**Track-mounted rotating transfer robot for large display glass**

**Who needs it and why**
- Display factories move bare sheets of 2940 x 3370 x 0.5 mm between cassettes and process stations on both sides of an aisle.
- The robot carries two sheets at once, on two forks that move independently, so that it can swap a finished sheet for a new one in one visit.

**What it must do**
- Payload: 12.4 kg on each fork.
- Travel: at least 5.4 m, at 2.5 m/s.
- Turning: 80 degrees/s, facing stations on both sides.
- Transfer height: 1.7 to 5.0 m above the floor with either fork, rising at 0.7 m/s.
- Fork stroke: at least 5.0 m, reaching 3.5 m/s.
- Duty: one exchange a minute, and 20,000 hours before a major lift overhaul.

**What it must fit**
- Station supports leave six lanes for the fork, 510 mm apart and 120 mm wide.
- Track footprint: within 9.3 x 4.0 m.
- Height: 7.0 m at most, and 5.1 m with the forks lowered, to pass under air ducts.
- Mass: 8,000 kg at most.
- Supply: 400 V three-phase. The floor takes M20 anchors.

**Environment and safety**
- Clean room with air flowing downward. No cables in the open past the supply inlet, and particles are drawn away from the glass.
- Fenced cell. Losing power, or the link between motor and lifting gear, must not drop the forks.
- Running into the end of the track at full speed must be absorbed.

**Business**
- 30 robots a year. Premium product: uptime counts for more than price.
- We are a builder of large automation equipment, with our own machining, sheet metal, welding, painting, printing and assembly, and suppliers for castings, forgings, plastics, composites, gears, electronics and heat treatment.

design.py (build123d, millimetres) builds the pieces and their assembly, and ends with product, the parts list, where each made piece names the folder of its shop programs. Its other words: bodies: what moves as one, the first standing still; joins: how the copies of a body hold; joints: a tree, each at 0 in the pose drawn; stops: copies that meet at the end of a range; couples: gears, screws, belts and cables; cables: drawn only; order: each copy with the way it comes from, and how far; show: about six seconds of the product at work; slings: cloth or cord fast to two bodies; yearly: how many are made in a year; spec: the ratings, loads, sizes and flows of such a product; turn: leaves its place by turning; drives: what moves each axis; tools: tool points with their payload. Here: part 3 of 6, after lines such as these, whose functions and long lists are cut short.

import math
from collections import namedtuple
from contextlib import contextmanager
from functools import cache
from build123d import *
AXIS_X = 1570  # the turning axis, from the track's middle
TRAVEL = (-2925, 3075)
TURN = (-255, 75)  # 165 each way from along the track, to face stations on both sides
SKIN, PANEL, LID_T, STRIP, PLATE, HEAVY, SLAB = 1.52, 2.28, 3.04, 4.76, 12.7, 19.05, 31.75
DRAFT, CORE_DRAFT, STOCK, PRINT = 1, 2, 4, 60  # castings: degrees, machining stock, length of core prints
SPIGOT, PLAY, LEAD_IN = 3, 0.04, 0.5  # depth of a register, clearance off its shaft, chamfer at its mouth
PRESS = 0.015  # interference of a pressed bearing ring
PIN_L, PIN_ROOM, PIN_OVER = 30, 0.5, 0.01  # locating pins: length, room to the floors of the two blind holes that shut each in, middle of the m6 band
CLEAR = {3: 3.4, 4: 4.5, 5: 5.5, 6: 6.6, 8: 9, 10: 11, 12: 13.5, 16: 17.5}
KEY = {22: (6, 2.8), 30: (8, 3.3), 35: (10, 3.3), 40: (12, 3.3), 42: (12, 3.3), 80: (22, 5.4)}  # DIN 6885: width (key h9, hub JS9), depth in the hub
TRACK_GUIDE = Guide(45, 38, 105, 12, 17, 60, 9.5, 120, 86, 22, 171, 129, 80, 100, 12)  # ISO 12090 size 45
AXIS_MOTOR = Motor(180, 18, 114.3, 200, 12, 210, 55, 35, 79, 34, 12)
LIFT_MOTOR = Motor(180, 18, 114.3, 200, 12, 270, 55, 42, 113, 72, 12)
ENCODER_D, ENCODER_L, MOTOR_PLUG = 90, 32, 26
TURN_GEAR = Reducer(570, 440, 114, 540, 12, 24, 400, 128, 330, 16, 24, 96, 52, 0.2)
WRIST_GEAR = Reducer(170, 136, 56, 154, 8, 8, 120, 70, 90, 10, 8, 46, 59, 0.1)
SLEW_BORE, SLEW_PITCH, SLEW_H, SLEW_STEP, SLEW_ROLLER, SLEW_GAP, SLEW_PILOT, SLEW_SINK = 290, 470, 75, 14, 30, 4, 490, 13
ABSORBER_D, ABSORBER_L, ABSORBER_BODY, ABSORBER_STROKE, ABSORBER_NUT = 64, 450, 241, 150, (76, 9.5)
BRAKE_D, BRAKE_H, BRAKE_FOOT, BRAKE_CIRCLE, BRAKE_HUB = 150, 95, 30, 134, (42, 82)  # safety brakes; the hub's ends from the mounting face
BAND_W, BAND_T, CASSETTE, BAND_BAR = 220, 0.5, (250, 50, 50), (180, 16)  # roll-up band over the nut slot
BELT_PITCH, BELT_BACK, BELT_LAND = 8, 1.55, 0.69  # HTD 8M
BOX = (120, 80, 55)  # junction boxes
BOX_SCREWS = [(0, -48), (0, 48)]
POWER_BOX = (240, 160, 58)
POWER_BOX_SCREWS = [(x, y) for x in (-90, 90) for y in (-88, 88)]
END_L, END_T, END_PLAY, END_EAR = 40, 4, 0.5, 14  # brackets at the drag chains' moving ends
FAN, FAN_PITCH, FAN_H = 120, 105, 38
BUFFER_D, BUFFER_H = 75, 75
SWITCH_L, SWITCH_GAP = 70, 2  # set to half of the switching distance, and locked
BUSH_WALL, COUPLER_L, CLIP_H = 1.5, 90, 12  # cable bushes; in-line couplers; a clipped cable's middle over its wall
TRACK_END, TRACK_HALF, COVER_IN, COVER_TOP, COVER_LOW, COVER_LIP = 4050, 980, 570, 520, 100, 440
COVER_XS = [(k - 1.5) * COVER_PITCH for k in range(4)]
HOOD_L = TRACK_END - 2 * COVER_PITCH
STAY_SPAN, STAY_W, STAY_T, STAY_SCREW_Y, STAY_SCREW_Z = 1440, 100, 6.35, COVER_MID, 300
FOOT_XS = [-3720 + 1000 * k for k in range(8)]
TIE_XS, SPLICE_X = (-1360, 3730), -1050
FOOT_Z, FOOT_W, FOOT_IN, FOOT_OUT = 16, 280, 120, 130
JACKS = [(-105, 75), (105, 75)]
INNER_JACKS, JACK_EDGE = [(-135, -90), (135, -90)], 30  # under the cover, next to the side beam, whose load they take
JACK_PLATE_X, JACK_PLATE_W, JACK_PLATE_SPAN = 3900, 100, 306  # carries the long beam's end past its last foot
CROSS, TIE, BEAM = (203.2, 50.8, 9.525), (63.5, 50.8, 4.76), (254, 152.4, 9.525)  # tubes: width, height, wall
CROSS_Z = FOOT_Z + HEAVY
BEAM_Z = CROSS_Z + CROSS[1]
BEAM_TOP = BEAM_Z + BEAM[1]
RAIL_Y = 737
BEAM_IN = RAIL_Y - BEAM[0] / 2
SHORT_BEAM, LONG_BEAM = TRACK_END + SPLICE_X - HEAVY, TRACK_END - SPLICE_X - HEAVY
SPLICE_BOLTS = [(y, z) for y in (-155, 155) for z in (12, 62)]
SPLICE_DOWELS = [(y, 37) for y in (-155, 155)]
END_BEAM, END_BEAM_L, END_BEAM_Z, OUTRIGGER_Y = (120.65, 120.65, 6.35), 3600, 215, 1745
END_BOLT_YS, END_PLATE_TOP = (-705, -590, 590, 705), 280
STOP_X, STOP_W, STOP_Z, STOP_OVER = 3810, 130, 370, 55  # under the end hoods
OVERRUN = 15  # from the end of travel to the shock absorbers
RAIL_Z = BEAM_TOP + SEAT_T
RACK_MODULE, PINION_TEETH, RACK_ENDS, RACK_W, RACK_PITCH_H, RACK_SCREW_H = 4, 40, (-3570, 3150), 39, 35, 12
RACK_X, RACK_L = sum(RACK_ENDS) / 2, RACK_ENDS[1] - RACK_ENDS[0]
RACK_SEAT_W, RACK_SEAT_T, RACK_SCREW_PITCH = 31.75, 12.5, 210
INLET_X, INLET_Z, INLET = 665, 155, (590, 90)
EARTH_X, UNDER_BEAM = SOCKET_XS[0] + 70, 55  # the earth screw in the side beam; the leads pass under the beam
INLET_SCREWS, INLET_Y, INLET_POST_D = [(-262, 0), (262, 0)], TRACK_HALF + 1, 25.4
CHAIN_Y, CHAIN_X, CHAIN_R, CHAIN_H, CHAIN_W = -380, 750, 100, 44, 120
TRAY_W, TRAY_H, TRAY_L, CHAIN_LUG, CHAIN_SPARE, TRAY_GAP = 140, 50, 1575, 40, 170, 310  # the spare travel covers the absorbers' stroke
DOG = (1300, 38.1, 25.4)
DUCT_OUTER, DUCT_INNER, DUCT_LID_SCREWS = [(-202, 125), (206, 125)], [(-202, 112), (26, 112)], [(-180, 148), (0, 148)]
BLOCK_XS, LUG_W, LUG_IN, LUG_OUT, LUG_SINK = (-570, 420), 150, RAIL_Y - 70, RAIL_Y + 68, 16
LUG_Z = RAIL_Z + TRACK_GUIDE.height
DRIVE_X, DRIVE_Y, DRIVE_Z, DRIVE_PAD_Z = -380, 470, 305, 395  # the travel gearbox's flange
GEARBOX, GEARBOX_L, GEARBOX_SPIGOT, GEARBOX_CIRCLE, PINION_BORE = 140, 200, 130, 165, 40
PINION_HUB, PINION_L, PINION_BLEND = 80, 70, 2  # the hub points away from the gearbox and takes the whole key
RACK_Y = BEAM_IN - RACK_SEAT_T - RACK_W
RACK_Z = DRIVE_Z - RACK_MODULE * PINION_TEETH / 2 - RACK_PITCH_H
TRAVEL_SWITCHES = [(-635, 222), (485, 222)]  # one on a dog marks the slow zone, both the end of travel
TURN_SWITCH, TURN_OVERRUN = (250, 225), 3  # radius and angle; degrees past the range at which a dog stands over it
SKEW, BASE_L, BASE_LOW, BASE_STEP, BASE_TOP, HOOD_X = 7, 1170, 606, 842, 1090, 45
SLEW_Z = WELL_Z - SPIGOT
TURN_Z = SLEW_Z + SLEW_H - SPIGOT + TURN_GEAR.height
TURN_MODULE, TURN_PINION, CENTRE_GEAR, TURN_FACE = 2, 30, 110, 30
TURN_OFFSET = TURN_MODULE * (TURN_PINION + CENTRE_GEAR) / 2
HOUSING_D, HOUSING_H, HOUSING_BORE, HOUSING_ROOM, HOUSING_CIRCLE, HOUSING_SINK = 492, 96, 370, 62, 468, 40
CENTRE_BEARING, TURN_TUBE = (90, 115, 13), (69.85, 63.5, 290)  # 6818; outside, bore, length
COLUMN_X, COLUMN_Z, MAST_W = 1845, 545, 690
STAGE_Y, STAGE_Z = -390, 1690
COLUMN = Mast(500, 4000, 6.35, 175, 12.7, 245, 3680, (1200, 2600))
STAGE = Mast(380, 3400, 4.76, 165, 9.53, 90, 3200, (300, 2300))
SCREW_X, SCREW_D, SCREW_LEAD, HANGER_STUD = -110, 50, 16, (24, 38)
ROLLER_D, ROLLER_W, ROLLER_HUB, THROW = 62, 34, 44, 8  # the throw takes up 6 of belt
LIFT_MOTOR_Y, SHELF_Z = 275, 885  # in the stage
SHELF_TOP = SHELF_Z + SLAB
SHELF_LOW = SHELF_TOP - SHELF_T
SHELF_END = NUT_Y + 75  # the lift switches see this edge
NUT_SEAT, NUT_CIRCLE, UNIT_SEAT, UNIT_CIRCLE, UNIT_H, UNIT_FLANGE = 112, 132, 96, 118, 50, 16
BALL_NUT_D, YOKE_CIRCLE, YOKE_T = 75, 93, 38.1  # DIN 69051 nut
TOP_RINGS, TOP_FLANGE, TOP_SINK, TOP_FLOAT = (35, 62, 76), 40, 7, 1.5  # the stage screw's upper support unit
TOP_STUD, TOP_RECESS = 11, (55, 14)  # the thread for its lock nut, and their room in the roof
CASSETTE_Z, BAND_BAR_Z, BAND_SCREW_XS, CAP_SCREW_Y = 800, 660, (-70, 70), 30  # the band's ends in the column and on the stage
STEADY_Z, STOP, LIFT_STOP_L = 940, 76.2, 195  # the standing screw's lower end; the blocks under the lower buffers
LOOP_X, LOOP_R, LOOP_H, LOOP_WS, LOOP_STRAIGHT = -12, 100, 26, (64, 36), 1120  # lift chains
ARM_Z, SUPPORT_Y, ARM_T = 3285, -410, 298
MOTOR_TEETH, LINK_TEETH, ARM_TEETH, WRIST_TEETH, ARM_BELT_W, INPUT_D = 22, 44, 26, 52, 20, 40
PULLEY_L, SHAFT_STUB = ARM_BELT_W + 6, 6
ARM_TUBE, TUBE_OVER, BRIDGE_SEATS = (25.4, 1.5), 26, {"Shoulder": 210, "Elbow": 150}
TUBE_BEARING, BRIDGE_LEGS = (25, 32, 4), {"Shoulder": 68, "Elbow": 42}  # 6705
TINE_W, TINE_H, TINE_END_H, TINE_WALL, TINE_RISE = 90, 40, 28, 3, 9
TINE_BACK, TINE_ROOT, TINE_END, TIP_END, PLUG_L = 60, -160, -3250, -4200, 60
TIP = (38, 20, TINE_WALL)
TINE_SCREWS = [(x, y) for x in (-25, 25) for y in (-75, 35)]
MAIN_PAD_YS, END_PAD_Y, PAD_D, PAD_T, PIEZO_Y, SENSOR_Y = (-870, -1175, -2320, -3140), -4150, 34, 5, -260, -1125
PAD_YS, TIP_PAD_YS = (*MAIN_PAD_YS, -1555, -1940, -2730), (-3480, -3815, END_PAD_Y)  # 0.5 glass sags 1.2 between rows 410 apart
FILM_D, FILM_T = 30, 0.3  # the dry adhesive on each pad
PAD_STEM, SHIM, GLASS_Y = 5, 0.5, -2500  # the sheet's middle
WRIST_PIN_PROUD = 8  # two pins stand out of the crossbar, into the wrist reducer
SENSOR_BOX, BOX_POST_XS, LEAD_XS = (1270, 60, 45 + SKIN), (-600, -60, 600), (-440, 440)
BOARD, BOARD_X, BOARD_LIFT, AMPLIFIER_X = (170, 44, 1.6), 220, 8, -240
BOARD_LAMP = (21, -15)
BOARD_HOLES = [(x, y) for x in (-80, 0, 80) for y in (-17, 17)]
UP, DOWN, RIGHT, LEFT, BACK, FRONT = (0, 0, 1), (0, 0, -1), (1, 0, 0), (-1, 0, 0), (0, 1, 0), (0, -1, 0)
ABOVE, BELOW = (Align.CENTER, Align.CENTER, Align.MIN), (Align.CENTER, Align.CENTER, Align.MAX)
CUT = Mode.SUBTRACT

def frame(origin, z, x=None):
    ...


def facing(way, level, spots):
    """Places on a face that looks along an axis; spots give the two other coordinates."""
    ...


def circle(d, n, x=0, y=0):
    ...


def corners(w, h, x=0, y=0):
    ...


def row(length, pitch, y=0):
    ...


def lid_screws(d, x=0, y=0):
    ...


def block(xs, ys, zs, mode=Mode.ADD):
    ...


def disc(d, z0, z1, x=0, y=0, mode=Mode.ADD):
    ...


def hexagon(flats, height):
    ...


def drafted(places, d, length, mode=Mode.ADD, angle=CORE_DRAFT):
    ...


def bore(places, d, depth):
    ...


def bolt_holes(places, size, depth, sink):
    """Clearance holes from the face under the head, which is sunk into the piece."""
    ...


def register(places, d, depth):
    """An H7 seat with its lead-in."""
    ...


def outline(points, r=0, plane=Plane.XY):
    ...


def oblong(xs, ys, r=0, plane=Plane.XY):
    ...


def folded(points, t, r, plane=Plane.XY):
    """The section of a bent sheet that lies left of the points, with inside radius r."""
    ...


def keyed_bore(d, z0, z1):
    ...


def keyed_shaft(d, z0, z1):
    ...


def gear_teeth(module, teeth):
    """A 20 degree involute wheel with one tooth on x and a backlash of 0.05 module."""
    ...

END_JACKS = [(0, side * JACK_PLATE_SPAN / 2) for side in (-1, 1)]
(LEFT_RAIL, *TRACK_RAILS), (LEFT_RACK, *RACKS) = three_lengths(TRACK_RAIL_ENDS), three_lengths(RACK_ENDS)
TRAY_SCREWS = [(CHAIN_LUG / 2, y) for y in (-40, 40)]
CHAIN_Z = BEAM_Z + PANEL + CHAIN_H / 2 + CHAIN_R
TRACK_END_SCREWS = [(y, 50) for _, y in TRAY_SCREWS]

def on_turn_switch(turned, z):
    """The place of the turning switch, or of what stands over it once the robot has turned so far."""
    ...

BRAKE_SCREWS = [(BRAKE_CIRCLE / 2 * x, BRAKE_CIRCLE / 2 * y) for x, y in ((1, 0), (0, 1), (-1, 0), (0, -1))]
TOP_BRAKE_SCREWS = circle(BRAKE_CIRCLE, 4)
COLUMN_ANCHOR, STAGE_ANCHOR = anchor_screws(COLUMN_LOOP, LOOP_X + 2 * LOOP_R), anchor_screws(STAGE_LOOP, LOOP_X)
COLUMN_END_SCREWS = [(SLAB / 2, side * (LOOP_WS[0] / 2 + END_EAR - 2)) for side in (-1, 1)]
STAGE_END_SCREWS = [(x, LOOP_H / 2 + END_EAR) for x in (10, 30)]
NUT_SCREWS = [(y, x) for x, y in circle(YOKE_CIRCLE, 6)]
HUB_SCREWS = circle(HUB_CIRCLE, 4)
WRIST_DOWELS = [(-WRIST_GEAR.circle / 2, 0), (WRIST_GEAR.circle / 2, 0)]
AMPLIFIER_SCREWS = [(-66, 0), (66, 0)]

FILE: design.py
def make_pad_film():
    with BuildPart() as film:  # its mushroom pillars are too fine to draw
        disc(FILM_D, PAD_T - FILM_T, PAD_T)
    return film.part

def make_pad():
    """Moulded onto the back of its film."""
    with BuildPart() as pad:
        disc(PAD_STEM, -TINE_WALL, 0)
        drafted([Pos()], PAD_D, PAD_T - FILM_T / 2)
        drafted(facing(DOWN, -TINE_WALL, [(0, 0)]), PAD_STEM + 1.4, 3, angle=25)  # barb
        add(make_pad_film(), mode=CUT)
    return pad.part


def make_sensor_box():
    (x, y, z), bend = (SENSOR_BOX[0] / 2, SENSOR_BOX[1] / 2, SENSOR_BOX[2]), SKIN + 3
    with BuildPart() as box:
        extrude(folded([(y, 0.5), (y, z), (-y, z), (-y, 0.5)], SKIN, 2, Plane.YZ), x - bend, both=True)
        extrude(folded([(x, 0.5), (x, z), (-x, z), (-x, 0.5)], SKIN, 2, Plane.XZ), y - bend, both=True)
        bore([Pos(u, 0, z) for u in BOX_POST_XS], CLEAR[5], SKIN)
        bore([Pos(BOARD_X + BOARD_LAMP[0], BOARD_LAMP[1], z)], 9, SKIN)
    return box.part


def make_sensor_board():
    with BuildPart() as board:
        Box(*BOARD, align=ABOVE)
        bore(facing(DOWN, 0, BOARD_HOLES), 3.2, BOARD[2])
    return board.part


# ---- Bought parts


def socket(size, top, depth):
    with BuildSketch(Plane.XY.offset(top)) as key:
        RegularPolygon(size / 2, 6, major_radius=False)
    extrude(key.sketch, -depth, mode=CUT)


@cache
def make_cap_screw(d, length):
    head, key = {3: (5.5, 2.5), 4: (7, 3), 5: (8.5, 4), 6: (10, 5), 8: (13, 6), 10: (16, 8), 12: (18, 10), 16: (24, 14)}[d]
    with BuildPart() as screw:
        disc(head, 0, d)
        disc(d, -length, 0)
        socket(key, d, 0.55 * d)
    return screw.part


@cache
def make_button_screw(d, length):
    head, high, key = {5: (9.5, 2.75, 3), 6: (10.5, 3.3, 4), 8: (14, 4.4, 5), 10: (17.5, 5.5, 6)}[d]
    with BuildPart() as screw:
        Cone(head / 2, 0.7 * key, high, align=ABOVE)
        disc(d, -length, 0)
        socket(key, high, 0.6 * high)
    return screw.part


def make_stud(d, length):
    with BuildPart() as stud:
        disc(d, -length, 0)
        socket(d / 2, 0, d / 2)
    return stud.part


def make_nut(d, flats, height):
    with BuildPart() as nut:
        hexagon(flats, height)
        disc(d, 0, height, mode=CUT)
    return nut.part


def make_lock_nut(d, outside):
    with BuildPart() as nut:  # KMK
        disc(outside, 0, 9)
        disc(d, 0, 9, mode=CUT)
        with PolarLocations(outside / 2, 4):
            Box(5, 6, 18, mode=CUT)
    return nut.part


def make_hanger_nut():
    with BuildPart() as nut:
        hexagon(36, 21.5)
        disc(33, 21.5, 28.7)
        disc(HANGER_STUD[0], 0, 28.7, mode=CUT)
    return nut.part


def make_clinch_nut():
    with BuildPart() as nut:
        disc(8.7, 0, 2)
        disc(6.4, -0.9, 0)
        disc(5, -0.9, 2, mode=CUT)
    return nut.part


def make_grease_nipple():
    with BuildPart() as nipple:  # without its ball
        hexagon(11, 3)
        disc(10, -5.5, 0)
        disc(4.8, 3, 10.5)
        disc(6.5, 7, 9)
        disc(2.5, -5.5, 9, mode=CUT)
    return nipple.part


def make_earth_terminal():
    with BuildPart() as terminal:  # barrel and sleeve as one block
        disc(15, 0, 1)
        block((0, 14), (-2.8, 2.8), (0, 1))
        block((13.7, 27.2), (-3.3, 3.3), (0, 6.6))
        disc(8.4, 0, 1, mode=CUT)
    return terminal.part


def make_earth_lug():
    with BuildPart() as lug:  # barrel and sleeve as one block
        disc(9.5, 0, 0.8)
        block((0, 9), (-1.8, 1.8), (0, 0.8))
        block((8, 17), (-2.2, 2.2), (0, 4.4))
        disc(5.3, 0, 0.8, mode=CUT)
    return lug.part


def make_cable_bush(hole):
    with BuildPart() as bush:
        disc(hole - 0.1, -10, 0)
        disc(hole + 2, 0, BUSH_WALL)
        disc(hole - 2 * BUSH_WALL, -10, BUSH_WALL, mode=CUT)
    return bush.part


def make_cable_holder(d, length, hole=0):
    with BuildPart() as holder:
        Box(max(length - 10, 28), 24, 3, align=ABOVE)
        Box(12, 8, CLIP_H, align=ABOVE)
        with Locations(frame((0, 0, CLIP_H), RIGHT)):
            Cylinder(d / 2, length)
            if hole:
                Cylinder(hole / 2, length, mode=CUT)
    return holder.part


def make_tensioner_hub():
    with BuildPart() as hub:
        disc(36, 0, ROLLER_HUB, THROW)
        disc(ROLLER_D - 16.1, ROLLER_HUB - ROLLER_W, ROLLER_HUB, THROW)
        disc(10.2, 0, ROLLER_HUB, mode=CUT)
    return hub.part


def make_standoff(d, flats, length):
    with BuildPart() as post:
        hexagon(flats, length)
        disc(d, -6, 0)
        bore([Pos(0, 0, length)], d, 2.2 * d)
    return post.part


def make_ring(hole, d, width):
    with BuildPart() as ring:
        disc(d, 0, width)
        disc(hole, 0, width, mode=CUT)
    return ring.part


def race(size):
    return (size[0] + size[1]) / 2 + min(4, (size[1] - size[0]) / 4)


def make_inner_ring(size):
    bore_d, outside, width = size
    with BuildPart() as ring:  # the balls are one band on this ring
        disc((bore_d + outside) / 2 - 0.1, 0, width)
        disc(race(size) - 0.1, width / 3, 2 * width / 3)
        disc(bore_d, 0, width, mode=CUT)
    return ring.part


def make_outer_ring(size):
    bore_d, outside, width = size
    with BuildPart() as ring:
        disc(outside, 0, width)
        disc((bore_d + outside) / 2, 0, width, mode=CUT)
        disc(race(size), width / 3 - PLAY, 2 * width / 3 + PLAY, mode=CUT)
    return ring.part


def make_dowel(d, length):
    with BuildPart() as pin:
        disc(d, 0, length)
        chamfer(pin.edges().filter_by(GeomType.CIRCLE), d / 10)
    return pin.part


def make_diamond_pin(d, length, head):
    """Its head bears on two lands along y only, which leaves the distance to the round dowel free by 0.14 or more each way."""
    x, y, land, shank = 0.4 * d, d / 2, d / 11, length - head - 1
    with BuildPart() as pin:
        disc(d + PIN_OVER, 0, shank)
        disc(d - 1, shank, length - head)  # grinding relief
        disc(d - PLAY, length - head, length)
        chamfer(pin.edges().group_by(Axis.Z)[0] + pin.edges().group_by(Axis.Z)[-1], d / 10)
        with BuildSketch(Plane.XY.offset(length)):
            Circle(d)
            Polygon((x, 0), (land, y), (-land, y), (-x, 0), (-land, -y), (land, -y), align=None, mode=CUT)
        extrude(amount=-head, mode=CUT)
    return pin.part


def make_circlip(groove, width, t):
    with BuildPart() as clip:
        disc(groove + 1.6 * width, 0, t, y=0.2 * width)
        disc(groove, 0, t, mode=CUT)
        block((-groove / 14, groove / 14), (-groove, 0), (0, t), CUT)
    return clip.part


def make_levelling_foot(pad, pad_h, d, height):
    with BuildPart() as foot:
        disc(pad, 0, pad_h)
        chamfer(foot.edges().group_by(Axis.Z)[-1], 0.6 * pad_h)
        disc(d, pad_h, height)
        socket(d / 2, height, d / 2)
    return foot.part


def make_buffer():
    with BuildPart() as buffer:
        disc(BUFFER_D, 0, BUFFER_H)
        fillet(buffer.edges().group_by(Axis.Z)[-1], 8)
        disc(12, -18, 0)
    return buffer.part


def make_shock_absorber():
    with BuildPart() as absorber:  # body and rod as one
        disc(ABSORBER_D, -ABSORBER_L, ABSORBER_BODY - ABSORBER_L)
        disc(19, -ABSORBER_L, 0)
        disc(ABSORBER_D - 4, -30, 0)
    return absorber.part


def make_absorber_nut():
    d, h = ABSORBER_NUT
    with BuildPart() as nut:
        disc(d, 0, h)
        disc(ABSORBER_D, 0, h, mode=CUT)
        with PolarLocations(d / 2, 4):
            Box(5, 7, 2 * h, mode=CUT)
    return nut.part


def make_hole_plug(d, grip):
    with BuildPart() as plug:
        disc(d - 0.2, -grip, 0)
        drafted(facing(DOWN, -grip, [(0, 0)]), d + 0.7, 6, angle=6)  # barbs
        disc(d - 2.2, -grip - 6, 0, mode=CUT)
        with PolarLocations(d / 2, 12):
            Box(6, 4, grip + 6, align=BELOW, mode=CUT)
        disc(d + 8, 0, 2)
    return plug.part


def make_screw_plug():
    with BuildPart() as plug:
        disc(30, 0, 10)
        disc(20, -18, 0)
        socket(10, 10, 7)
    return plug.part


def make_connector(pins, key):
    """Mounted from behind, so that it comes out with its lead."""
    with BuildPart() as shell_:
        disc(50, -4, 0)
        disc(40, -22, 39)
        disc(34, 17, 39, mode=CUT)
        with Locations(Rot(0, 0, key)):
            block((15, 18), (-2, 2), (17, 39))
        for x, y in circle(20, pins):
            disc(3.6 if pins == 4 else 2, 17, 31, x, y)
    return shell_.part


def make_proximity_switch():
    with BuildPart() as switch:
        disc(12, -SWITCH_L, 0)
    return switch.part


def make_lubricator():
    with BuildPart() as oiler:
        disc(50, 0, 62)
        disc(36, 62, LUG_Z - STOCK - RACK_Z - RACK_PITCH_H - RACK_MODULE)  # the felt wipes the rack
        disc(12, -14, 0)
    return oiler.part


def eared_box(size, screws):
    with BuildPart() as box:
        with BuildSketch():
            RectangleRounded(*size[:2], 5)
        extrude(amount=size[2])
        with Locations(*screws):
            Box(18, 18, 3, align=ABOVE)
        bore(facing(UP, 3, screws), CLEAR[5], 3)
    return box.part


def make_junction_box():
    return eared_box(BOX, BOX_SCREWS)


def make_power_box():
    return eared_box(POWER_BOX, POWER_BOX_SCREWS)


def make_piezo_amplifier():
    return eared_box((116, 44, 26), AMPLIFIER_SCREWS)


def make_slab(*size):
    with BuildPart() as slab:
        Box(*size, align=ABOVE)
    return slab.part


def make_fan():
    with BuildPart() as fan:
        Box(FAN, FAN, FAN_H, align=ABOVE)
        disc(FAN - 4, 0, FAN_H, mode=CUT)
        disc(48, 0, FAN_H)
        with PolarLocations(40, 4):
            Box(38, 4, 4, align=ABOVE)
        with Locations((0, 0, FAN_H / 2 + 2)), PolarLocations(36, 5):
            Box(36, 1.5, 34, rotation=(45, 0, 0))
        bore(facing(UP, FAN_H, corners(FAN_PITCH, FAN_PITCH)), CLEAR[4], FAN_H)
    return fan.part


def rail_section(g, play=0):
    w, waist, h = g.rail_w / 2 + play, 0.37 * g.rail_w + play, g.rail_h
    side = [(w, -play), (w, 0.45 * h), (waist, 0.58 * h), (waist, 0.68 * h), (w, 0.8 * h), (w, h + play)]
    return outline(side + [(-y, z) for y, z in side[::-1]], plane=Plane.YZ)


def rail_screws(g, length):
    return facing(UP, g.rail_h - g.sink, row(length, g.pitch))


def make_rail(g, length):
    with BuildPart() as rail:
        extrude(rail_section(g), length / 2, both=True)
        bolt_holes(rail_screws(g, length), g.screw, g.rail_h, g.sink)
    return rail.part


def make_guide_block(g):
    with BuildPart() as runner:
        block((-g.length / 2, g.length / 2), (-g.body / 2, g.body / 2), (g.gap, g.height - 2))
        block((-g.steel / 2, g.steel / 2), (-g.width / 2, g.width / 2), (g.height - g.flange, g.height))
        extrude(rail_section(g, 0.05), g.length, both=True, mode=CUT)
        bore(facing(UP, g.height, corners(g.along, g.across)), g.hole, g.flange)
    return runner.part


RACK_SCREWS = facing(FRONT, 9, row(RACK_L, RACK_SCREW_PITCH, RACK_SCREW_H))


def make_rack():
    m, slope = RACK_MODULE, math.tan(math.radians(20))
    pitch, top, root = math.pi * m, RACK_PITCH_H + m, RACK_PITCH_H - 1.25 * m
    wide, narrow, n = pitch / 4 + m * slope, pitch / 4 - 1.25 * m * slope, int(RACK_L / 2 / pitch - 0.5)
    teeth = [(k * pitch + x, z) for k in range(-n, n + 1) for x, z in ((-wide, top), (-narrow, root), (narrow, root), (wide, top))]
    with BuildPart() as rack:
        extrude(outline([(RACK_L / 2, top), (RACK_L / 2, 0), (-RACK_L / 2, 0), (-RACK_L / 2, top), *teeth], plane=Plane.XZ), -RACK_W, clean=False)
        bolt_holes(RACK_SCREWS, 8, RACK_W, 9)
    return rack.part


def barrel(m):
    return m.circle - 1.5 * m.screw - 8


def plug_point(m, side=0):
    """The middle of a motor plug's outer face, or of one of its sides."""
    return (barrel(m) / 2 + MOTOR_PLUG / (2 if side else 1), 20 * side, 40 - m.stator)


def make_stator(m):
    """Flange, frame, winding and plug; the shaft points along z."""
    with BuildPart() as stator:
        with BuildSketch():
            RectangleRounded(m.square, m.square, 14)
        extrude(amount=-m.flange)
        disc(m.spigot - PLAY, 0, SPIGOT)
        disc(barrel(m), -m.stator, 0)
        block((0, barrel(m) / 2 + MOTOR_PLUG), (-20, 20), (20 - m.stator, 60 - m.stator))
        disc(0.55 * m.square + 1, 12 - m.stator, -m.flange, mode=CUT)
        disc(m.shaft + 6.06, -m.stator, SPIGOT, mode=CUT)
        bore(facing(UP, 0, circle(m.circle, 4)), CLEAR[m.screw], m.flange)
    return stator.part


def make_rotor(m):
    with BuildPart() as rotor:
        disc(m.shaft + 6, -m.stator - m.brake - 12, m.shaft_l - m.hub)
        disc(0.55 * m.square, 12.1 - m.stator, -m.flange - 0.1)
        keyed_shaft(m.shaft, m.shaft_l - m.hub, m.shaft_l)
        bore([Pos(0, 0, m.shaft_l)], m.end_screw, 2.3 * m.end_screw)
    return rotor.part


def make_brake(m):
    with BuildPart() as brake:
        disc(0.85 * barrel(m), -m.stator - m.brake, -m.stator)
        disc(m.shaft + 6.4, -m.stator - m.brake, -m.stator, mode=CUT)
    return brake.part


def make_encoder(m):
    z = -m.stator - m.brake
    with BuildPart() as encoder:
        disc(ENCODER_D, z - ENCODER_L, z)
        disc(m.shaft + 6.4, z - 14, z, mode=CUT)
    return encoder.part


PINION_AT = RACK_Y + 0.5 - DRIVE_Y


def make_gearbox_case():
    m = AXIS_MOTOR
    with BuildPart() as case:
        Box(GEARBOX, GEARBOX, 30, align=BELOW)
        disc(GEARBOX - 4, -GEARBOX_L, 0)
        block((-m.square / 2, m.square / 2), (-m.square / 2, m.square / 2), (-GEARBOX_L, 20 - GEARBOX_L))
        disc(GEARBOX_SPIGOT - PLAY, 0, 20)
        disc(70, 0, PINION_AT - 8)
        disc(m.spigot, -GEARBOX_L, 5 - GEARBOX_L, mode=CUT)
        disc(100.1, -GEARBOX_L, -30, mode=CUT)
        disc(50.06, -30, PINION_AT, mode=CUT)
        bore(facing(UP, 0, circle(GEARBOX_CIRCLE, 4)) + facing(DOWN, -GEARBOX_L, circle(m.circle, 4)), 12, 30)
    return case.part


def make_gearbox_sun():
    end = AXIS_MOTOR.shaft_l - GEARBOX_L
    with BuildPart() as sun:
        disc(64, end - AXIS_MOTOR.hub, end + 10)
        disc(24, end, -70)
        keyed_bore(AXIS_MOTOR.shaft, end - AXIS_MOTOR.hub, end)
    return sun.part


def make_gearbox_carrier():
    with BuildPart() as carrier:
        disc(100, AXIS_MOTOR.shaft_l - GEARBOX_L + 10.1, -30.1)
        disc(24.2, -GEARBOX_L, -69.9, mode=CUT)
        disc(50, -31, PINION_AT)
        keyed_shaft(PINION_BORE, PINION_AT, PINION_AT + PINION_L)
        bore([Pos(0, 0, PINION_AT + PINION_L)], 12, 28)
    return carrier.part


def bearing_width(g):
    return 0 if g is TURN_GEAR else round(0.22 * g.case_h)


def make_reducer_case(g):
    """The pin ring of a cycloidal reducer, standing on z = 0; the carrier's face looks up."""
    with BuildPart() as case:
        disc(g.d - g.play, 0, g.case_h - SPIGOT * (g is TURN_GEAR))
        chamfer(case.edges().filter_by(GeomType.CIRCLE), LEAD_IN)
        if g is TURN_GEAR:
            disc(SLEW_PILOT - g.play, 0, g.case_h)
        disc(g.carrier_d + 8.2, 0, g.case_h, mode=CUT)
        disc(g.bore, 0, 6 + bearing_width(g), mode=CUT)
        disc(g.bore, g.case_h - 8 - bearing_width(g), g.case_h, mode=CUT)
        bore(facing(DOWN, 0, circle(g.case_circle, g.case_n)), CLEAR[g.case_screw], g.case_h)
        if g is TURN_GEAR:
            bore(facing(DOWN, 0, circle(HOUSING_CIRCLE, 6)), 8, 20)
        else:  # a back cover keeps the grease in
            disc(g.bore, 0, 3.5)
            disc(g.hollow + 0.2, 0, 3.5, mode=CUT)
    return case.part


def make_reducer_carrier(g):
    with BuildPart() as carrier:
        disc(g.carrier_d - g.play, 4, g.height)
        chamfer(carrier.edges().filter_by(GeomType.CIRCLE), LEAD_IN)
        low, high = 6.1 + bearing_width(g), g.case_h - 8.1 - bearing_width(g)
        for z0, z1 in ((low, (low + high) / 2 - 0.5), ((low + high) / 2 + 0.5, high)):  # the two cycloidal discs
            disc(g.carrier_d + 8, z0, z1)
        disc(g.hollow + 0.06, 0, g.height, mode=CUT)
        disc(g.hollow + 16.2, low, high, mode=CUT)
        bore(facing(UP, g.height, circle(g.circle, g.n)), g.screw, 2 * g.screw)
        if g is WRIST_GEAR:
            bore(facing(UP, g.height, WRIST_DOWELS), 8.02, WRIST_PIN_PROUD + PIN_ROOM)  # 8 F7
    return carrier.part


def make_main_bearing(g):
    return make_ring(g.carrier_d - g.play + PLAY, g.bore, bearing_width(g))


RACE_Z = (SLEW_STEP + SLEW_H) / 2
SLEW_SCREWS = facing(DOWN, SLEW_STEP + SLEW_SINK, circle(TURN_GEAR.case_circle, TURN_GEAR.case_n))
TURN_DOGS = [on_turn_switch(end + math.copysign(TURN_OVERRUN, end) + SKEW, SLEW_STEP) * Rot(180, 0, 0) for end in TURN]


def make_slewing_ring_inner():
    g = TURN_GEAR
    with BuildPart() as ring:  # the crossed rollers are one band on this ring
        disc(SLEW_PITCH - SLEW_GAP - g.play, 0, SLEW_H)
        chamfer(ring.edges().filter_by(GeomType.CIRCLE), LEAD_IN)
        disc(SLEW_PITCH + SLEW_ROLLER, RACE_Z - SLEW_ROLLER / 2, RACE_Z + SLEW_ROLLER / 2)
        disc(SLEW_BORE, 0, SLEW_H, mode=CUT)
        register([Pos(0, 0, SLEW_H)], g.carrier_d, SPIGOT)
        bore(facing(DOWN, 0, circle(g.circle, g.n)), CLEAR[g.screw], SLEW_H)
    return ring.part


def make_slewing_ring_outer():
    g, half = TURN_GEAR, SLEW_ROLLER / 2 + PLAY
    with BuildPart() as ring:
        disc(g.d - g.play, SLEW_STEP, SLEW_STEP + SLEW_H)
        disc(SLEW_PITCH + SLEW_GAP, 0, SLEW_STEP + SLEW_H, mode=CUT)
        disc(SLEW_PITCH + SLEW_ROLLER + g.play, RACE_Z - half, RACE_Z + half, mode=CUT)
        register([Pos(0, 0, SLEW_STEP + SLEW_H)], SLEW_PILOT, SPIGOT)
        bolt_holes(SLEW_SCREWS, g.case_screw, SLEW_H, SLEW_SINK)
        bore(TURN_DOGS, 8, 14)
    return ring.part


def make_lip_seal(g):
    return make_ring(g.carrier_d - g.play + PLAY, g.bore, 8)


def eccentrics(g):
    disc(g.hollow + 16, 6.2 + bearing_width(g), g.case_h - 8.2 - bearing_width(g))


def shaft_mouth(belt_z, out):
    """The end of an input shaft, beyond the pulley at belt_z."""
    return frame((0, 0, belt_z + math.copysign(PULLEY_L / 2 + SHAFT_STUB, out)), UP if out > 0 else DOWN)


def make_input_shaft(g, belts):
    """The reducer's hollow high-speed shaft, with a keyed seat, a circlip groove and a seat for the tube's bearing at each belt."""
    seats = [(z, math.copysign(PULLEY_L / 2, z)) for z in belts]
    ends = [z - half for z, half in seats] + [g.case_h]
    with BuildPart() as shaft:
        disc(g.hollow, min(ends), max(ends))
        eccentrics(g)
        for z, half in seats:
            out = math.copysign(1, half)
            keyed_shaft(INPUT_D, z - half, z + half)
            disc(37.5, z + half, z + half + 1.85 * out)
            disc(INPUT_D - PLAY, z + half + 1.85 * out, z + half + SHAFT_STUB * out)
        disc(ARM_TUBE[0] + 2.6, -300, 300, mode=CUT)
        bore([shaft_mouth(z, z) for z in belts], TUBE_BEARING[1] - PRESS, TUBE_BEARING[2])
        bore([shaft_mouth(z, z) for z in belts], TUBE_BEARING[1] - 2, TUBE_BEARING[2] + 1)  # clears the inner ring
    return shaft.part


def make_centre_gear():
    g, middle = TURN_GEAR, AXIS_MOTOR.shaft_l - AXIS_MOTOR.hub / 2 - HOUSING_H
    with BuildPart() as wheel:
        disc(g.hollow, -HOUSING_ROOM, g.case_h)
        eccentrics(g)
        disc(CENTRE_BEARING[0] + PRESS, -HOUSING_ROOM - CENTRE_BEARING[2], -HOUSING_ROOM)
        extrude(Pos(0, 0, middle) * gear_teeth(TURN_MODULE, CENTRE_GEAR), TURN_FACE / 2, both=True)
        disc(TURN_TUBE[0] + 6, -HOUSING_H, g.height, mode=CUT)
    return wheel.part


def pitch_r(teeth):
    return teeth * BELT_PITCH / math.tau


def make_pulley(teeth, width, hole):
    r = pitch_r(teeth) - BELT_LAND
    with BuildPart() as pulley:
        with BuildSketch():
            Circle(r)
            with PolarLocations(r - 0.9, teeth):
                Circle(2.6, mode=CUT)
        extrude(amount=width / 2 + 1, both=True)
        with Locations((0, 0, -width / 2 - 2), (0, 0, width / 2 + 2)):
            Cylinder(r + 3, 2)
        if hole in KEY:
            keyed_bore(hole, -width, width)
        else:
            disc(hole, -width, width, mode=CUT)
            bore(facing(DOWN, -width, HUB_SCREWS), 6, 2 * width)
    return pulley.part


def belt_loop(wheels, out):
    """The line that runs anticlockwise round wheels (x, y, pitch radius); a negative radius presses on its back."""
    runs = []
    for (x0, y0, r0), (x1, y1, r1) in zip(wheels, wheels[1:] + wheels[:1]):
        a = math.atan2(y1 - y0, x1 - x0) - math.acos((r0 - r1) / math.hypot(x1 - x0, y1 - y0))
        runs.append([Vector(x + (r + out) * math.cos(a), y + (r + out) * math.sin(a)) for x, y, r in ((x0, y0, r0), (x1, y1, r1))])
    edges = [Edge.make_line(*run) for run in runs]
    return Wire(edges + [Edge.make_tangent_arc(b, b - a, c) for (a, b), (c, _) in zip(runs, runs[1:] + runs[:1])])


def make_belt(teeth, centres, width, roller=None, roller_d=0):
    wheels = [(0, 0, pitch_r(teeth[0])), (centres, 0, pitch_r(teeth[1]))]
    if roller:
        wheels.append((*roller, -roller_d / 2 - BELT_BACK))
    with BuildPart() as belt:  # without its teeth
        extrude(Face(belt_loop(wheels, BELT_BACK), [belt_loop(wheels, -BELT_LAND)]), width / 2, both=True)
    return belt.part


def make_drag_chain(fixed, moving, r, h, w, wall_y=0, closed=False):
    """A U with its bend about y at the origin; both runs point to -x, and the lower one is screwed down or to a wall beside it."""

    def band(t, past):
        with BuildSketch(Plane.XZ) as side:
            Circle(r + t / 2)
            Circle(r - t / 2, mode=CUT)
            add(oblong((-2 * r, 0), (-2 * r, 2 * r)), mode=CUT)
            for length, z in ((fixed, -r), (moving, r)):
                add(oblong((-length - past, 0), (z - t / 2, z + t / 2)))
        return side.sketch

    with BuildPart() as chain:  # the links are one band
        extrude(band(h, 0), w / 2, both=True)
        extrude(band(h - 8, 1), w / 2 - 4, both=True, mode=CUT)
        if not closed:
            with Locations(*[(-x, 0, z) for length, z in ((fixed, -r), (moving, r)) for x in range(50, round(length) - 50, 100)]):
                Box(70, w - 8, h, mode=CUT)
        if wall_y:
            lug, side = (-fixed, CHAIN_LUG - fixed), math.copysign(1, wall_y)
            block(lug, (side * w / 2, wall_y), (-r - h / 2, -r + h / 2))
            block(lug, (wall_y - 4 * side, wall_y), (-r - 42, -r + 42))
            bore(facing((0, side, 0), wall_y, [(sum(lug) / 2, x - LOOP_X - r) for x, _ in STAGE_ANCHOR]), CLEAR[6], 4)
        else:
            block((-fixed - CHAIN_LUG, -fixed), (-w / 2, w / 2), (-r - h / 2, 4 - r - h / 2))
            bore(facing(DOWN, -r - h / 2, [(-fixed - x, y) for x, y in TRAY_SCREWS]), CLEAR[6], 4)
    return chain.part


def saddle(w, h):
    """Takes a chain's last link between its cheeks; x runs along the chain and z away from its bend. Without its pins."""
    half, top = w / 2 + END_PLAY, h / 2 + 1
    block((0, END_L), (-half - END_T, half + END_T), (-h / 2, top + END_T))
    block((0, END_L), (-half, half), (-h, top), CUT)


def make_track_chain_end():
    with BuildPart() as bracket:
        saddle(CHAIN_W, CHAIN_H)
        block((0, END_T), (-CHAIN_W / 2, CHAIN_W / 2), (CHAIN_H / 2 + 2, TRACK_END_SCREWS[0][1] + 10))
        bore(facing(RIGHT, END_T, TRACK_END_SCREWS), CLEAR[6], END_T)
    return bracket.part


COLUMN_END_BACK = LOOP_X - SCREW_X - 80


def make_column_chain_end():
    half = COLUMN_END_SCREWS[1][1] + 8
    with BuildPart() as bracket:
        saddle(LOOP_WS[0], LOOP_H)
        block((0, END_L), (-half, half), (COLUMN_END_BACK - END_T, COLUMN_END_BACK))
        bore(facing(UP, COLUMN_END_BACK, COLUMN_END_SCREWS), CLEAR[6], END_T)
    return bracket.part


STAGE_END_SIDE = LOOP_WS[1] / 2 + END_PLAY


def make_stage_chain_end():
    with BuildPart() as bracket:
        saddle(LOOP_WS[1], LOOP_H)
        block((0, END_L), (-STAGE_END_SIDE - END_T, -STAGE_END_SIDE), (0, STAGE_END_SCREWS[0][1] + 9))
        bore(facing(BACK, -STAGE_END_SIDE, STAGE_END_SCREWS), CLEAR[6], END_T)
    return bracket.part


CASSETTE_SCREWS = facing(FRONT, 0, [(x, 0) for x in BAND_SCREW_XS])
BAND_Y, BAND_TOP = STRIP + 0.5, STAGE_Z - COLUMN_Z + BAND_BAR_Z


def make_band_cassette():
    w, d, h = CASSETTE
    with BuildPart() as cassette:  # without its spring roller
        block((-w / 2, w / 2), (0, d), (-h / 2, h / 2))
        bore(CASSETTE_SCREWS, 5, 10)
    return cassette.part


def make_band_bar():
    w, h = BAND_BAR
    with BuildPart() as bar:
        block((-w / 2, w / 2), (0, BAND_Y - STAGE_Y - STAGE.depth), (-h / 2, h / 2))
        bore(CASSETTE_SCREWS, 5, 10)
    return bar.part


def make_slot_band():
    with BuildPart() as band:
        block((-BAND_W / 2, BAND_W / 2), (0, BAND_T), (CASSETTE_Z + CASSETTE[2] / 2, BAND_TOP + BAND_BAR[1] / 2))
    return band.part


def on_tine(y):
    run = TINE_ROOT - TINE_END - PLUG_L - 20
    return Pos(0, y, TINE_H + TINE_RISE * (TINE_ROOT - y) / run) * Rot(-math.degrees(math.atan(TINE_RISE / run)), 0, 0)


def make_tine():
    """A carbon tube that thins toward its end, and rises there by about what it sags."""
    top = TINE_H + TINE_RISE
    rows = [(TINE_BACK, 0, TINE_H), (TINE_ROOT, 0, TINE_H), (TINE_END + PLUG_L + 20, top - TINE_END_H, top), (TINE_END, top - TINE_END_H, top)]
    with BuildPart() as tine:
        for t, mode in ((0, Mode.ADD), (TINE_WALL, CUT)):
            loft([oblong((t - TINE_W / 2, TINE_W / 2 - t), (z0 + t, z1 - t), plane=Plane.XZ.offset(-y)) for y, z0, z1 in rows], ruled=True, mode=mode)
        bore(facing(DOWN, 0, TINE_SCREWS), CLEAR[8], TINE_H)
        bore([on_tine(y) * Pos(0, 0, 1) for y in (*PAD_YS, PIEZO_Y, SENSOR_Y)], PAD_STEM, TINE_WALL + 2)  # pads and leads
    return tine.part


def make_tine_shim():
    """The front one reaches out of the tine's window, and is changed there while the rear screws hold the tine."""
    with BuildPart() as shim:
        block((2 - TINE_W / 2, TINE_W / 2 - 2), (-40, 15), (0, SHIM))
        bore(facing(UP, SHIM, [(x, 0) for x, _ in TINE_SCREWS[::2]]), CLEAR[8], SHIM)
    return shim.part


def make_tine_tip():
    w, h, t = TIP
    with BuildPart() as tip:
        with BuildSketch(Plane.XZ):
            Rectangle(w, h)
            Rectangle(w - 2 * t, h - 2 * t, mode=CUT)
        extrude(amount=TINE_END - TIP_END - 8)
        bore([Pos(0, y - TINE_END, h / 2) for y in TIP_PAD_YS], PAD_STEM, t)
    return tip.part


LOW_PULLEY = SHELF_TOP - LIFT_MOTOR.shaft_l
HIGH_PULLEY = LOW_PULLEY + LIFT_MOTOR.hub / 2


def make_column_ball_screw():
    roof = COLUMN.height - HEAVY
    with BuildPart() as screw:
        disc(40, roof, COLUMN.height - 1)
        block((-16, 16), (-20, 20), (0, 2 * roof), Mode.INTERSECT)
        disc(HANGER_STUD[0], roof, COLUMN.height + HANGER_STUD[1])
        disc(SCREW_D, STEADY_Z + HEAVY + 5, roof)
        disc(30, STEADY_Z - 5, roof)
    return screw.part


def make_driven_nut():
    with BuildPart() as nut:
        disc(88, HIGH_PULLEY, SHELF_TOP + BRAKE_HUB[0] - 1)
        keyed_shaft(80, SHELF_TOP + BRAKE_HUB[0] - 1, SHELF_TOP + BRAKE_HUB[1])
        disc(98, SHELF_Z + 0.1, SHELF_TOP + 19.9)
        keyed_shaft(80, LOW_PULLEY, HIGH_PULLEY)
        disc(76.5, LOW_PULLEY - 2.65, LOW_PULLEY)
        disc(80 - PLAY, LOW_PULLEY - 9, LOW_PULLEY - 2.65)
        disc(SCREW_D + 0.1, 0, STAGE.height, mode=CUT)
    return nut.part


def make_driven_nut_bearing():
    with BuildPart() as ring:
        disc(NUT_SEAT - PLAY, SHELF_LOW, SHELF_TOP + 36)
        disc(NUT_CIRCLE + 20, SHELF_LOW - UNIT_FLANGE, SHELF_LOW)
        disc(88.06, 0, STAGE.height, mode=CUT)
        disc(98.2, SHELF_Z, SHELF_TOP + 20, mode=CUT)
        bore(facing(UP, SHELF_LOW, circle(NUT_CIRCLE, 4)), CLEAR[10], UNIT_FLANGE)
    return ring.part


def make_stage_ball_screw():
    roof, pulley_top = STAGE.height - HEAVY, LOW_PULLEY + LIFT_MOTOR.hub
    brake, shoulder = roof - TOP_FLANGE, roof - TOP_RINGS[2]
    with BuildPart() as screw:
        disc(SCREW_D, SHELF_TOP + UNIT_H, brake - BRAKE_HUB[1] - 2)
        keyed_shaft(42, brake - BRAKE_HUB[1] - 2, shoulder)
        disc(TOP_RINGS[0], shoulder, roof + TOP_STUD)
        disc(40, pulley_top, SHELF_TOP + UNIT_H)
        keyed_shaft(30, HIGH_PULLEY, pulley_top)
        bore(facing(DOWN, HIGH_PULLEY, [(0, 0)]), 12, 28)
    return screw.part


def make_stage_ball_nut():
    with BuildPart() as nut:
        disc(BALL_NUT_D, 0, 110)
        disc(YOKE_CIRCLE + 20, -UNIT_FLANGE, 0)
        disc(SCREW_D + 0.1, -UNIT_FLANGE, 110, mode=CUT)
        bore(facing(UP, 0, NUT_SCREWS), 10, UNIT_FLANGE)
    return nut.part


def safety_brake(pilot):
    """Coil, springs, plates and the encoder's head as one case, which stands on its mounting face."""
    disc(BRAKE_D, 0, BRAKE_H)
    disc(SCREW_D + 4, 0, BRAKE_H, mode=CUT)
    disc(pilot, 0, BRAKE_HUB[0] - 4, mode=CUT)
    disc(102, BRAKE_HUB[0] - 4, BRAKE_HUB[1] + 2, mode=CUT)
    disc(122, sum(BRAKE_HUB) / 2 - 5.2, sum(BRAKE_HUB) / 2 + 5.2, mode=CUT)

def make_nut_brake():
    with BuildPart() as brake:
        safety_brake(NUT_SEAT)
        bore(facing(DOWN, 0, BRAKE_SCREWS), CLEAR[6], BRAKE_H)
        bore(facing(UP, BRAKE_H, BRAKE_SCREWS), 11, BRAKE_H - BRAKE_FOOT)
    return brake.part


def make_screw_brake():
    with BuildPart() as brake:
        safety_brake(UNIT_SEAT)
        bore(facing(DOWN, 0, TOP_BRAKE_SCREWS), 6, 14)
    return brake.part


def make_brake_rotor(hole):
    with BuildPart() as rotor:
        disc(100, *BRAKE_HUB)
        disc(120, sum(BRAKE_HUB) / 2 - 5, sum(BRAKE_HUB) / 2 + 5)
        keyed_bore(hole, *BRAKE_HUB)
    return rotor.part


def make_screw_bearing_housing():
    with BuildPart() as housing:
        disc(UNIT_SEAT - PLAY, -8, UNIT_H)
        disc(UNIT_CIRCLE + 20, 0, UNIT_FLANGE)
        disc(66.06, -8, UNIT_H, mode=CUT)
        disc(76.2, 10, UNIT_H - 10, mode=CUT)
        bore(facing(DOWN, 0, circle(UNIT_CIRCLE, 4)), CLEAR[10], UNIT_FLANGE)
    return housing.part


def make_screw_bearing_rings():
    with BuildPart() as rings:
        disc(66, 0, UNIT_H)
        disc(76, 10.1, UNIT_H - 10.1)
        disc(40, 0, UNIT_H, mode=CUT)
    return rings.part


def make_top_bearing_outer():
    """Hangs under the roof and carries the brake. It clamps the screw's upper end against tilting, as the lower unit does the other,
    and lets it grow: the bearings' sleeve slides in it without play."""
    _, outside, length = TOP_RINGS
    with BuildPart() as housing:  # with the sleeve and the outer rings as one
        disc(UNIT_SEAT - PLAY, -length, SPIGOT)
        chamfer(housing.edges().filter_by(GeomType.CIRCLE), LEAD_IN)
        disc(BRAKE_D, -TOP_FLANGE, 0)
        disc(outside + 0.06, -length, SPIGOT, mode=CUT)
        disc(outside + 10.2, 10 - length - TOP_FLOAT, TOP_FLOAT - 10, mode=CUT)
        bore(facing(UP, 0, BRAKE_SCREWS), 6, 14)
        bore(facing(UP, 0, TOP_BRAKE_SCREWS), CLEAR[6], TOP_FLANGE)
        bore(facing(UP, 0, TOP_BRAKE_SCREWS), 11, TOP_SINK)
    return housing.part


def make_top_bearing_inner():
    journal, outside, length = TOP_RINGS
    with BuildPart() as rings:  # two inner rings, their spacer and the balls as one
        disc(outside, -length, 0)
        disc(outside + 10, 10 - length, -10)
        disc(journal, -length, 0, mode=CUT)
    return rings.part


# ---- Where each copy goes, in the order of assembly

PLACES, BODIES, JOINS, STEPS = {}, {"track": []}, [], [[]]
JOINTS, COUPLES = [], []

AXIS = Pos(AXIS_X, 0, 0)
BASE = AXIS * Rot(0, 0, SKEW)
IN_COLUMN = AXIS * Pos(COLUMN_X, 0, COLUMN_Z)
IN_STAGE = AXIS * Pos(COLUMN_X, STAGE_Y, STAGE_Z)
IN_SUPPORT = AXIS * Pos(COLUMN_X, SUPPORT_Y, ARM_Z)
HALF_TURN, OVER, UPRIGHT = Rot(0, 0, 180), Rot(180, 0, 0), Rot(90, 0, 0)
TRAVEL_DRIVE = AXIS * frame((DRIVE_X, DRIVE_Y, DRIVE_Z), BACK, LEFT)
TRAVEL_MOTOR_AT = TRAVEL_DRIVE * Pos(0, 0, -GEARBOX_L)
TURN_MOTOR_AT = BASE * Pos(TURN_OFFSET, 0, TURN_Z + HOUSING_H) * OVER * Rot(0, 0, -90)
LIFT_MOTOR_AT = IN_STAGE * Pos(SCREW_X, LIFT_MOTOR_Y, SHELF_TOP) * OVER
TRAY = Pos(CHAIN_X - CHAIN_LUG, CHAIN_Y, BEAM_Z)
CHAIN_BEND = CHAIN_X + (AXIS_X - TRAVEL[0] + CHAIN_SPARE) / 2
EARTH = frame((INLET_X + EARTH_X, -RAIL_Y - BEAM[0] / 2, INLET_Z), FRONT, LEFT)
TURN_SWITCH_Z = SLEW_Z + SLEW_STEP - 8 - SWITCH_GAP  # two M8 heads under the slewing ring are its dogs
TRAVEL_SWITCH_Y, LIFT_SWITCH_Y = DOG[2] + SWITCH_GAP - BEAM_IN, STAGE_Y + SHELF_END + SWITCH_GAP


def point(place, *local):
    return [round(v, 3) for v in (place * Pos(*local) if local else place).position]


def heading(place, local=UP):
    return [round(v, 5) + 0.0 for v in (place * Pos(local)).position - place.position]


def within(parent, places):
    return [parent * p for p in places]


def name(piece, body, places):
    first = len(PLACES.setdefault(piece, []))
    PLACES[piece] += places
    names = [f"{piece}-{first + k + 1}" for k in range(len(places))]
    BODIES.setdefault(body, []).extend(names)
    return names


def step(names, way, travel, *then):
    move = {"path": [[v * travel for v in way], *map(list, then)]} if then else {"from": list(way), "travel": travel}
    STEPS[-1].append({"put": names, **move})


def put(piece, body, places, way=None, travel=100, then=()):
    """Copies that come from one way, or each from its own +z; the moves in then lead further out."""
    names, ways = name(piece, body, places), [tuple(way or heading(p)) for p in places]
    for one in dict.fromkeys(ways):
        step([n for n, w in zip(names, ways) if w == one], one, travel, *then)
    return names


def put_each(piece, body, places, way=None, travel=100):
    return [put(piece, body, [p], way, travel)[0] for p in places]


def lay(piece, body, place, how="wound"):  # an endless belt is not wound, but slipped on slack with its pulleys and then tensioned
    names = name(piece, body, [place])
    STEPS[-1].append({"put": names, "in_place": how})
    return names[0]


def screws(d, length, body, places, head="Screw", travel=0, then=()):
    return put(f"{head} M{d}x{length}", body, places, travel=travel or length + 2, then=then)


def buttons(d, length, body, places):
    return screws(d, length, body, places, "Button screw")


def join(kind, these, those):
    """Joins pair by pair, or all of these to the one of those."""
    JOINS.extend([a, b, kind] for a, b in zip(these, those * len(these)))


@contextmanager
def aside(title, way, travel, *then):
    """What is put inside is built on the bench, and then goes in as one."""
    STEPS.append([])
    yield
    steps = STEPS.pop()
    STEPS[-1].append({"group": title, "steps": steps})
    step(["@" + title], way, travel, *then)


def hinge(title, on, moves, at, axis=UP, **more):
    JOINTS.append({"name": title, "type": "hinge", "on": on, "moves": moves, "at": point(at), "axis": list(axis), **more})


def spindle(title, on, at, axis=UP):
    hinge(title, on, title, at, axis)


def slide(title, on, moves, at, axis, ends):
    JOINTS.append({"name": title, "type": "slide", "on": on, "moves": moves, "at": point(at), "axis": list(axis), "range": list(ends)})


def couple(follows, drive, between, **how):
    COUPLES.append({"follows": follows, "drive": drive, "between": between, **how})


def fit_motor(kind, body, rotor, place, turn=0):
    names = [name(f"{kind} {part}", body, [place])[0] for part in ("stator", "brake", "encoder")]
    return names + name(f"{kind} rotor", rotor, [place * Rot(0, 0, turn)])


def motor_screws(m, length, body, place, **way_in):
    screws(m.screw, length, body, within(place, facing(DOWN, -m.flange, circle(m.circle, 4))), **way_in)


def shaft_end(body, place):
    put("Shaft washer", body, [place], travel=10)
    screws(12, 25, body, [place * Pos(0, 0, STRIP)])


def fit_reducer(kind, g, case, carrier, shaft, way):
    """case, carrier and shaft are each a body and a place; gives their three copies."""
    names = [name(f"{kind} reducer {part}", body, [place])[0] for part, (body, place) in (("case", case), ("carrier", carrier), ("input", shaft))]
    inside = name(f"{kind} reducer seal", case[0], [case[1] * Pos(0, 0, g.case_h - 8)])
    if bearing_width(g):
        inside += name(f"{kind} reducer bearing", case[0], [case[1] * Pos(0, 0, z) for z in (6, g.case_h - 8 - bearing_width(g))])
    step(names + inside, way, 300)
    return names


def case_screws(g, length, body, place):
    screws(g.case_screw, length, body, within(place, facing(UP, g.case_h, circle(g.case_circle, g.case_n))), travel=length + 180)


def carrier_screws(g, length, grip, body, place, travel=300):
    screws(g.screw, length, body, within(place, facing(UP, g.height + grip, circle(g.circle, g.n))), travel=travel)


def fit_pins(d, body, places, into):
    """A round dowel locates, and a diamond pin clocks; x runs from one to the other."""
    for piece, place in zip((f"Dowel {d}x30", f"Diamond pin {d}x30"), places):
        join("press", put(piece, body, [place], travel=40), into)


def fit_lid(piece, d, body, place):
    put(piece, body, [place], travel=10)
    buttons(5, 12, body, within(place, facing(UP, LID_T, lid_screws(d))))


def fit_hatch(piece, spots, body, place):
    put(piece, body, [place], travel=10)
    buttons(5, 10, body, within(place, facing(UP, SKIN, spots)))


def fit_bushes(piece, body, top, length, pipe):
    join("glue", put(piece, body, [top, top * Pos(0, 0, -length) * OVER], travel=60), pipe)


def fit_box(body, place, piece="Junction box", spots=BOX_SCREWS, then=()):
    put(piece, body, [place], travel=60, then=then)
    screws(5, 12, body, within(place, facing(UP, 3, spots)), travel=90)


def fit_fans(body, at, spots):
    fans = within(at, facing(UP, HEAVY, spots))
    put("Fan", body, fans)
    screws(4, 45, body, [f * s for f in fans for s in facing(UP, FAN_H, corners(FAN_PITCH, FAN_PITCH))])


def side_of_track(x, side):
    return Pos(x, 0, 0) * Rot(0, 0, 0 if side > 0 else 180)


def build_track_frame():
    across, beams = Rot(0, 0, 90), {}
    members = put("Cross member", "track", [Pos(x, 0, CROSS_Z + CROSS[1] / 2) * across for x in FOOT_XS])
    ties = put("Tie", "track", [Pos(x, 0, CROSS_Z + TIE[1] / 2) * across for x in TIE_XS])
    for side in (-1, 1):
        line = Pos(0, side * RAIL_Y, BEAM_Z + BEAM[1] / 2)
        beams[side] = put("Short beam", "track", [line * Pos(SHORT_BEAM / 2 - TRACK_END, 0, 0)], travel=200)
        beams[side] += put("Long beam" if side > 0 else "Inlet beam", "track", [line * Pos(TRACK_END - LONG_BEAM / 2, 0, 0)], travel=200)
        under = lambda xs: [beams[side][x > SPLICE_X] for x in xs]
        join("weld", members + ties, under([*FOOT_XS, *TIE_XS]))
        splice = frame((SPLICE_X, side * RAIL_Y, BEAM_Z), RIGHT)
        with aside("far splice" if side > 0 else "near splice", UP, 200):  # the flanges are welded on as a dowelled pair
            flanges = put("Splice flange", "track", [splice * Rot(0, 180, 0)])
            join("press", put("Dowel 12x24", "track", within(splice, facing(UP, -12, SPLICE_DOWELS))), flanges)
            flanges += put("Splice flange", "track", [splice])
            screws(16, 60, "track", within(splice, facing(UP, HEAVY, SPLICE_BOLTS)))
            put("Nut M16", "track", within(splice, facing(DOWN, -HEAVY, SPLICE_BOLTS)), travel=30)
        join("weld", flanges, beams[side])
        feet = [side_of_track(x, side) * Pos(0, TRACK_HALF, FOOT_Z) for x in FOOT_XS]
        plates = put("Foot plate", "track", feet, DOWN)
        join("weld", plates, members)
        join("weld", put("Gusset", "track", [f * Pos(0, 1, HEAVY) for f in feet]), plates)
        join("weld", put("Jack plate", "track", [Pos(JACK_PLATE_X, side * RAIL_Y, BEAM_Z - HEAVY)], DOWN), under([JACK_PLATE_X]))
        for piece, bars, beam in zip(("Left rail seat", "Track rail seat"), ([LEFT_RAIL], TRACK_RAILS), beams[side]):
            join("weld", put_each(piece, "track", [Pos(x, side * RAIL_Y, BEAM_TOP) for x, _ in bars]), [beam])
        for end, beam in zip((-1, 1), beams[side]):
            at = Pos(end * STOP_X, side * RAIL_Y, BEAM_TOP) * side_of_track(0, end)
            stop = put("Stop block", "track", [at * frame((0, 0, 0), RIGHT)], UP)
            gussets = put("Stop gusset", "track", [at * Pos(SLAB, PLATE / 2 + k * (STOP_W / 2 - 11), 0) * UPRIGHT for k in (-1, 1)], UP, 200)
            join("weld", stop + gussets, [beam])
            join("weld", gussets, stop)
        xs = [x + k * STAY_SPAN / 2 for x in COVER_XS for k in (-1, 1)] + [k * (TRACK_END - HOOD_L / 2) for k in (-1, 1)]
        join("weld", put("Cover stay", "track", [side_of_track(x, side) for x in xs]), under(xs))
    for piece, bars, beam in zip(("Left rack seat", "Rack seat"), ([LEFT_RACK], RACKS), beams[1]):
        join("weld", put_each(piece, "track", facing(FRONT, BEAM_IN, [(x, RACK_Z + RACK_SCREW_H) for x, _ in bars])), [beam])
    join("weld", put("Inlet post", "track", facing(FRONT, -RAIL_Y - BEAM[0] / 2, [(INLET_X + x, INLET_Z) for x, _ in INLET_SCREWS])), beams[-1][1:])
    dogs = [(end + x + math.copysign(DOG[0] / 2 + 5, end), z - 12) for end, (x, z) in zip(TRAVEL, TRAVEL_SWITCHES[::-1])]
    join("weld", put("Switch dog", "track", facing(BACK, DOG[2] / 2 - BEAM_IN, dogs)), beams[-1])
    trays = put_each("Chain tray", "track", [TRAY * Pos(x, 0, 0) for x in (0, TRAY_L, -TRAY_GAP - TRAY_L, -TRAY_GAP - 2 * TRAY_L)])
    join("weld", [members[5], members[7], members[4], members[2], members[6], ties[1], members[3], ties[0]], trays)
    for k, end in enumerate((HALF_TURN, Pos())):
        plate = put("End plate", "track", [end * frame((TRACK_END, 0, 0), RIGHT)])
        join("weld", [beams[-1][k], beams[1][k]], plate)
    for k, end in enumerate((HALF_TURN, Pos())):
        middle = end * Pos(TRACK_END + HEAVY + END_BEAM[0] / 2, 0, 0)
        with aside(f"end beam {k + 1}", heading(end, RIGHT), 100):
            beam = put("End beam", "track", [middle * Pos(0, 0, END_BEAM_Z) * across])
            join("weld", put("End beam cap", "track", [middle * frame((0, w[1] * END_BEAM_L / 2, END_BEAM_Z), w) for w in (FRONT, BACK)]), beam)
        screws(16, 25, "track", within(middle, facing(RIGHT, END_BEAM[2] - END_BEAM[0] / 2, [(y, END_BEAM_Z) for y in END_BOLT_YS])), travel=150)
        for n, y in enumerate((-OUTRIGGER_Y, OUTRIGGER_Y)):
            with aside(f"outrigger {2 * k + n + 1}", DOWN, 100):
                put("Outrigger foot", "track", [middle * Pos(0, y, 0)])
                put("Nut M16", "track", [middle * Pos(0, y, END_BEAM_Z - END_BEAM[1] / 2) * OVER], UP)
    put("Lead duct", "track", [Pos(INLET_X, 0, 0)], DOWN)
    buttons(6, 12, "track", within(Pos(INLET_X, 0, 0), facing(FRONT, -RAIL_Y - BEAM[0] / 2 - PANEL, DUCT_OUTER) + facing(BACK, PANEL - BEAM_IN, DUCT_INNER)))
    jacks = [plate * Pos(spot) for plate in PLACES["Foot plate"] for spot in JACKS + INNER_JACKS]
    put("Levelling foot", "track", [j * Pos(0, 0, -FOOT_Z) for j in jacks], DOWN)
    for side in (-1, 1):
        put("Nut M20", "track", [j * Pos(0, 0, HEAVY) for j in jacks if side * j.position.Y > 0], travel=65, then=[(0, side * 300, 0)])
    for k, jack in enumerate(plate * Pos(spot) for plate in PLACES["Jack plate"] for spot in END_JACKS):
        with aside(f"end jack {k + 1}", DOWN, 100):
            put("Levelling foot", "track", [jack * Pos(0, 0, HEAVY - BEAM_Z)])
            put("Nut M20", "track", [jack * OVER], UP)


def fit_track_rails(piece, x, length):
    for y in (-RAIL_Y, RAIL_Y):
        rail, out = Pos(x, y, RAIL_Z), [(0, -y / 2, 0), (0, 0, 300)]
        put(piece, "track", [rail], then=out)
        screws(12, 35, "track", within(rail, rail_screws(TRACK_GUIDE, length)), travel=80, then=out)


def build_track():
    with aside("track frame", UP, 100):
        build_track_frame()
    for x, length in TRACK_RAILS:
        fit_track_rails("Track rail", x, length)
    for x in BLOCK_XS[::-1]:  # the blocks go on at the splice
        put("Track block", "carriage", [AXIS * Pos(x, y, RAIL_Z) for y in (-RAIL_Y, RAIL_Y)], LEFT, AXIS_X + x - SPLICE_X + 100, [(0, 0, 360)])
    fit_track_rails("Left track rail", *LEFT_RAIL)
    rack = Pos(RACK_X, RACK_Y, RACK_Z)
    put("Rack", "track", [rack], FRONT, 50)
    screws(8, 40, "track", within(rack, RACK_SCREWS), travel=60, then=[(0, 0, 400)])
    spots = [(y, STOP_Z) for y in (-RAIL_Y, RAIL_Y)]
    for end in (HALF_TURN, Pos()):
        put("Shock absorber", "track", within(end, facing(LEFT, TRAVEL[1] + BLOCK_XS[1] + LUG_W / 2 + OVERRUN, spots)), travel=260)
        put("Absorber nut", "track", within(end, facing(LEFT, STOP_X, spots) + facing(RIGHT, STOP_X + SLAB, spots)), travel=340, then=[(0, 0, 300)])
    put("Earth terminal", "track", [EARTH], travel=30)
    screws(8, 16, "track", [EARTH * Pos(0, 0, 1)])
    lay("Track chain", "track", Pos(CHAIN_BEND, CHAIN_Y, CHAIN_Z), "threaded")
    screws(6, 14, "track", within(TRAY, facing(UP, PANEL + 4, TRAY_SCREWS)))
    put("Nut M6", "track", within(TRAY, facing(DOWN, 0, TRAY_SCREWS)), travel=20)
    put("Duct lid", "track", [Pos(INLET_X, 0, 0)], UP)
    buttons(6, 12, "track", within(Pos(INLET_X, 0, 0), facing(BACK, PANEL - BEAM_IN, DUCT_LID_SCREWS)))
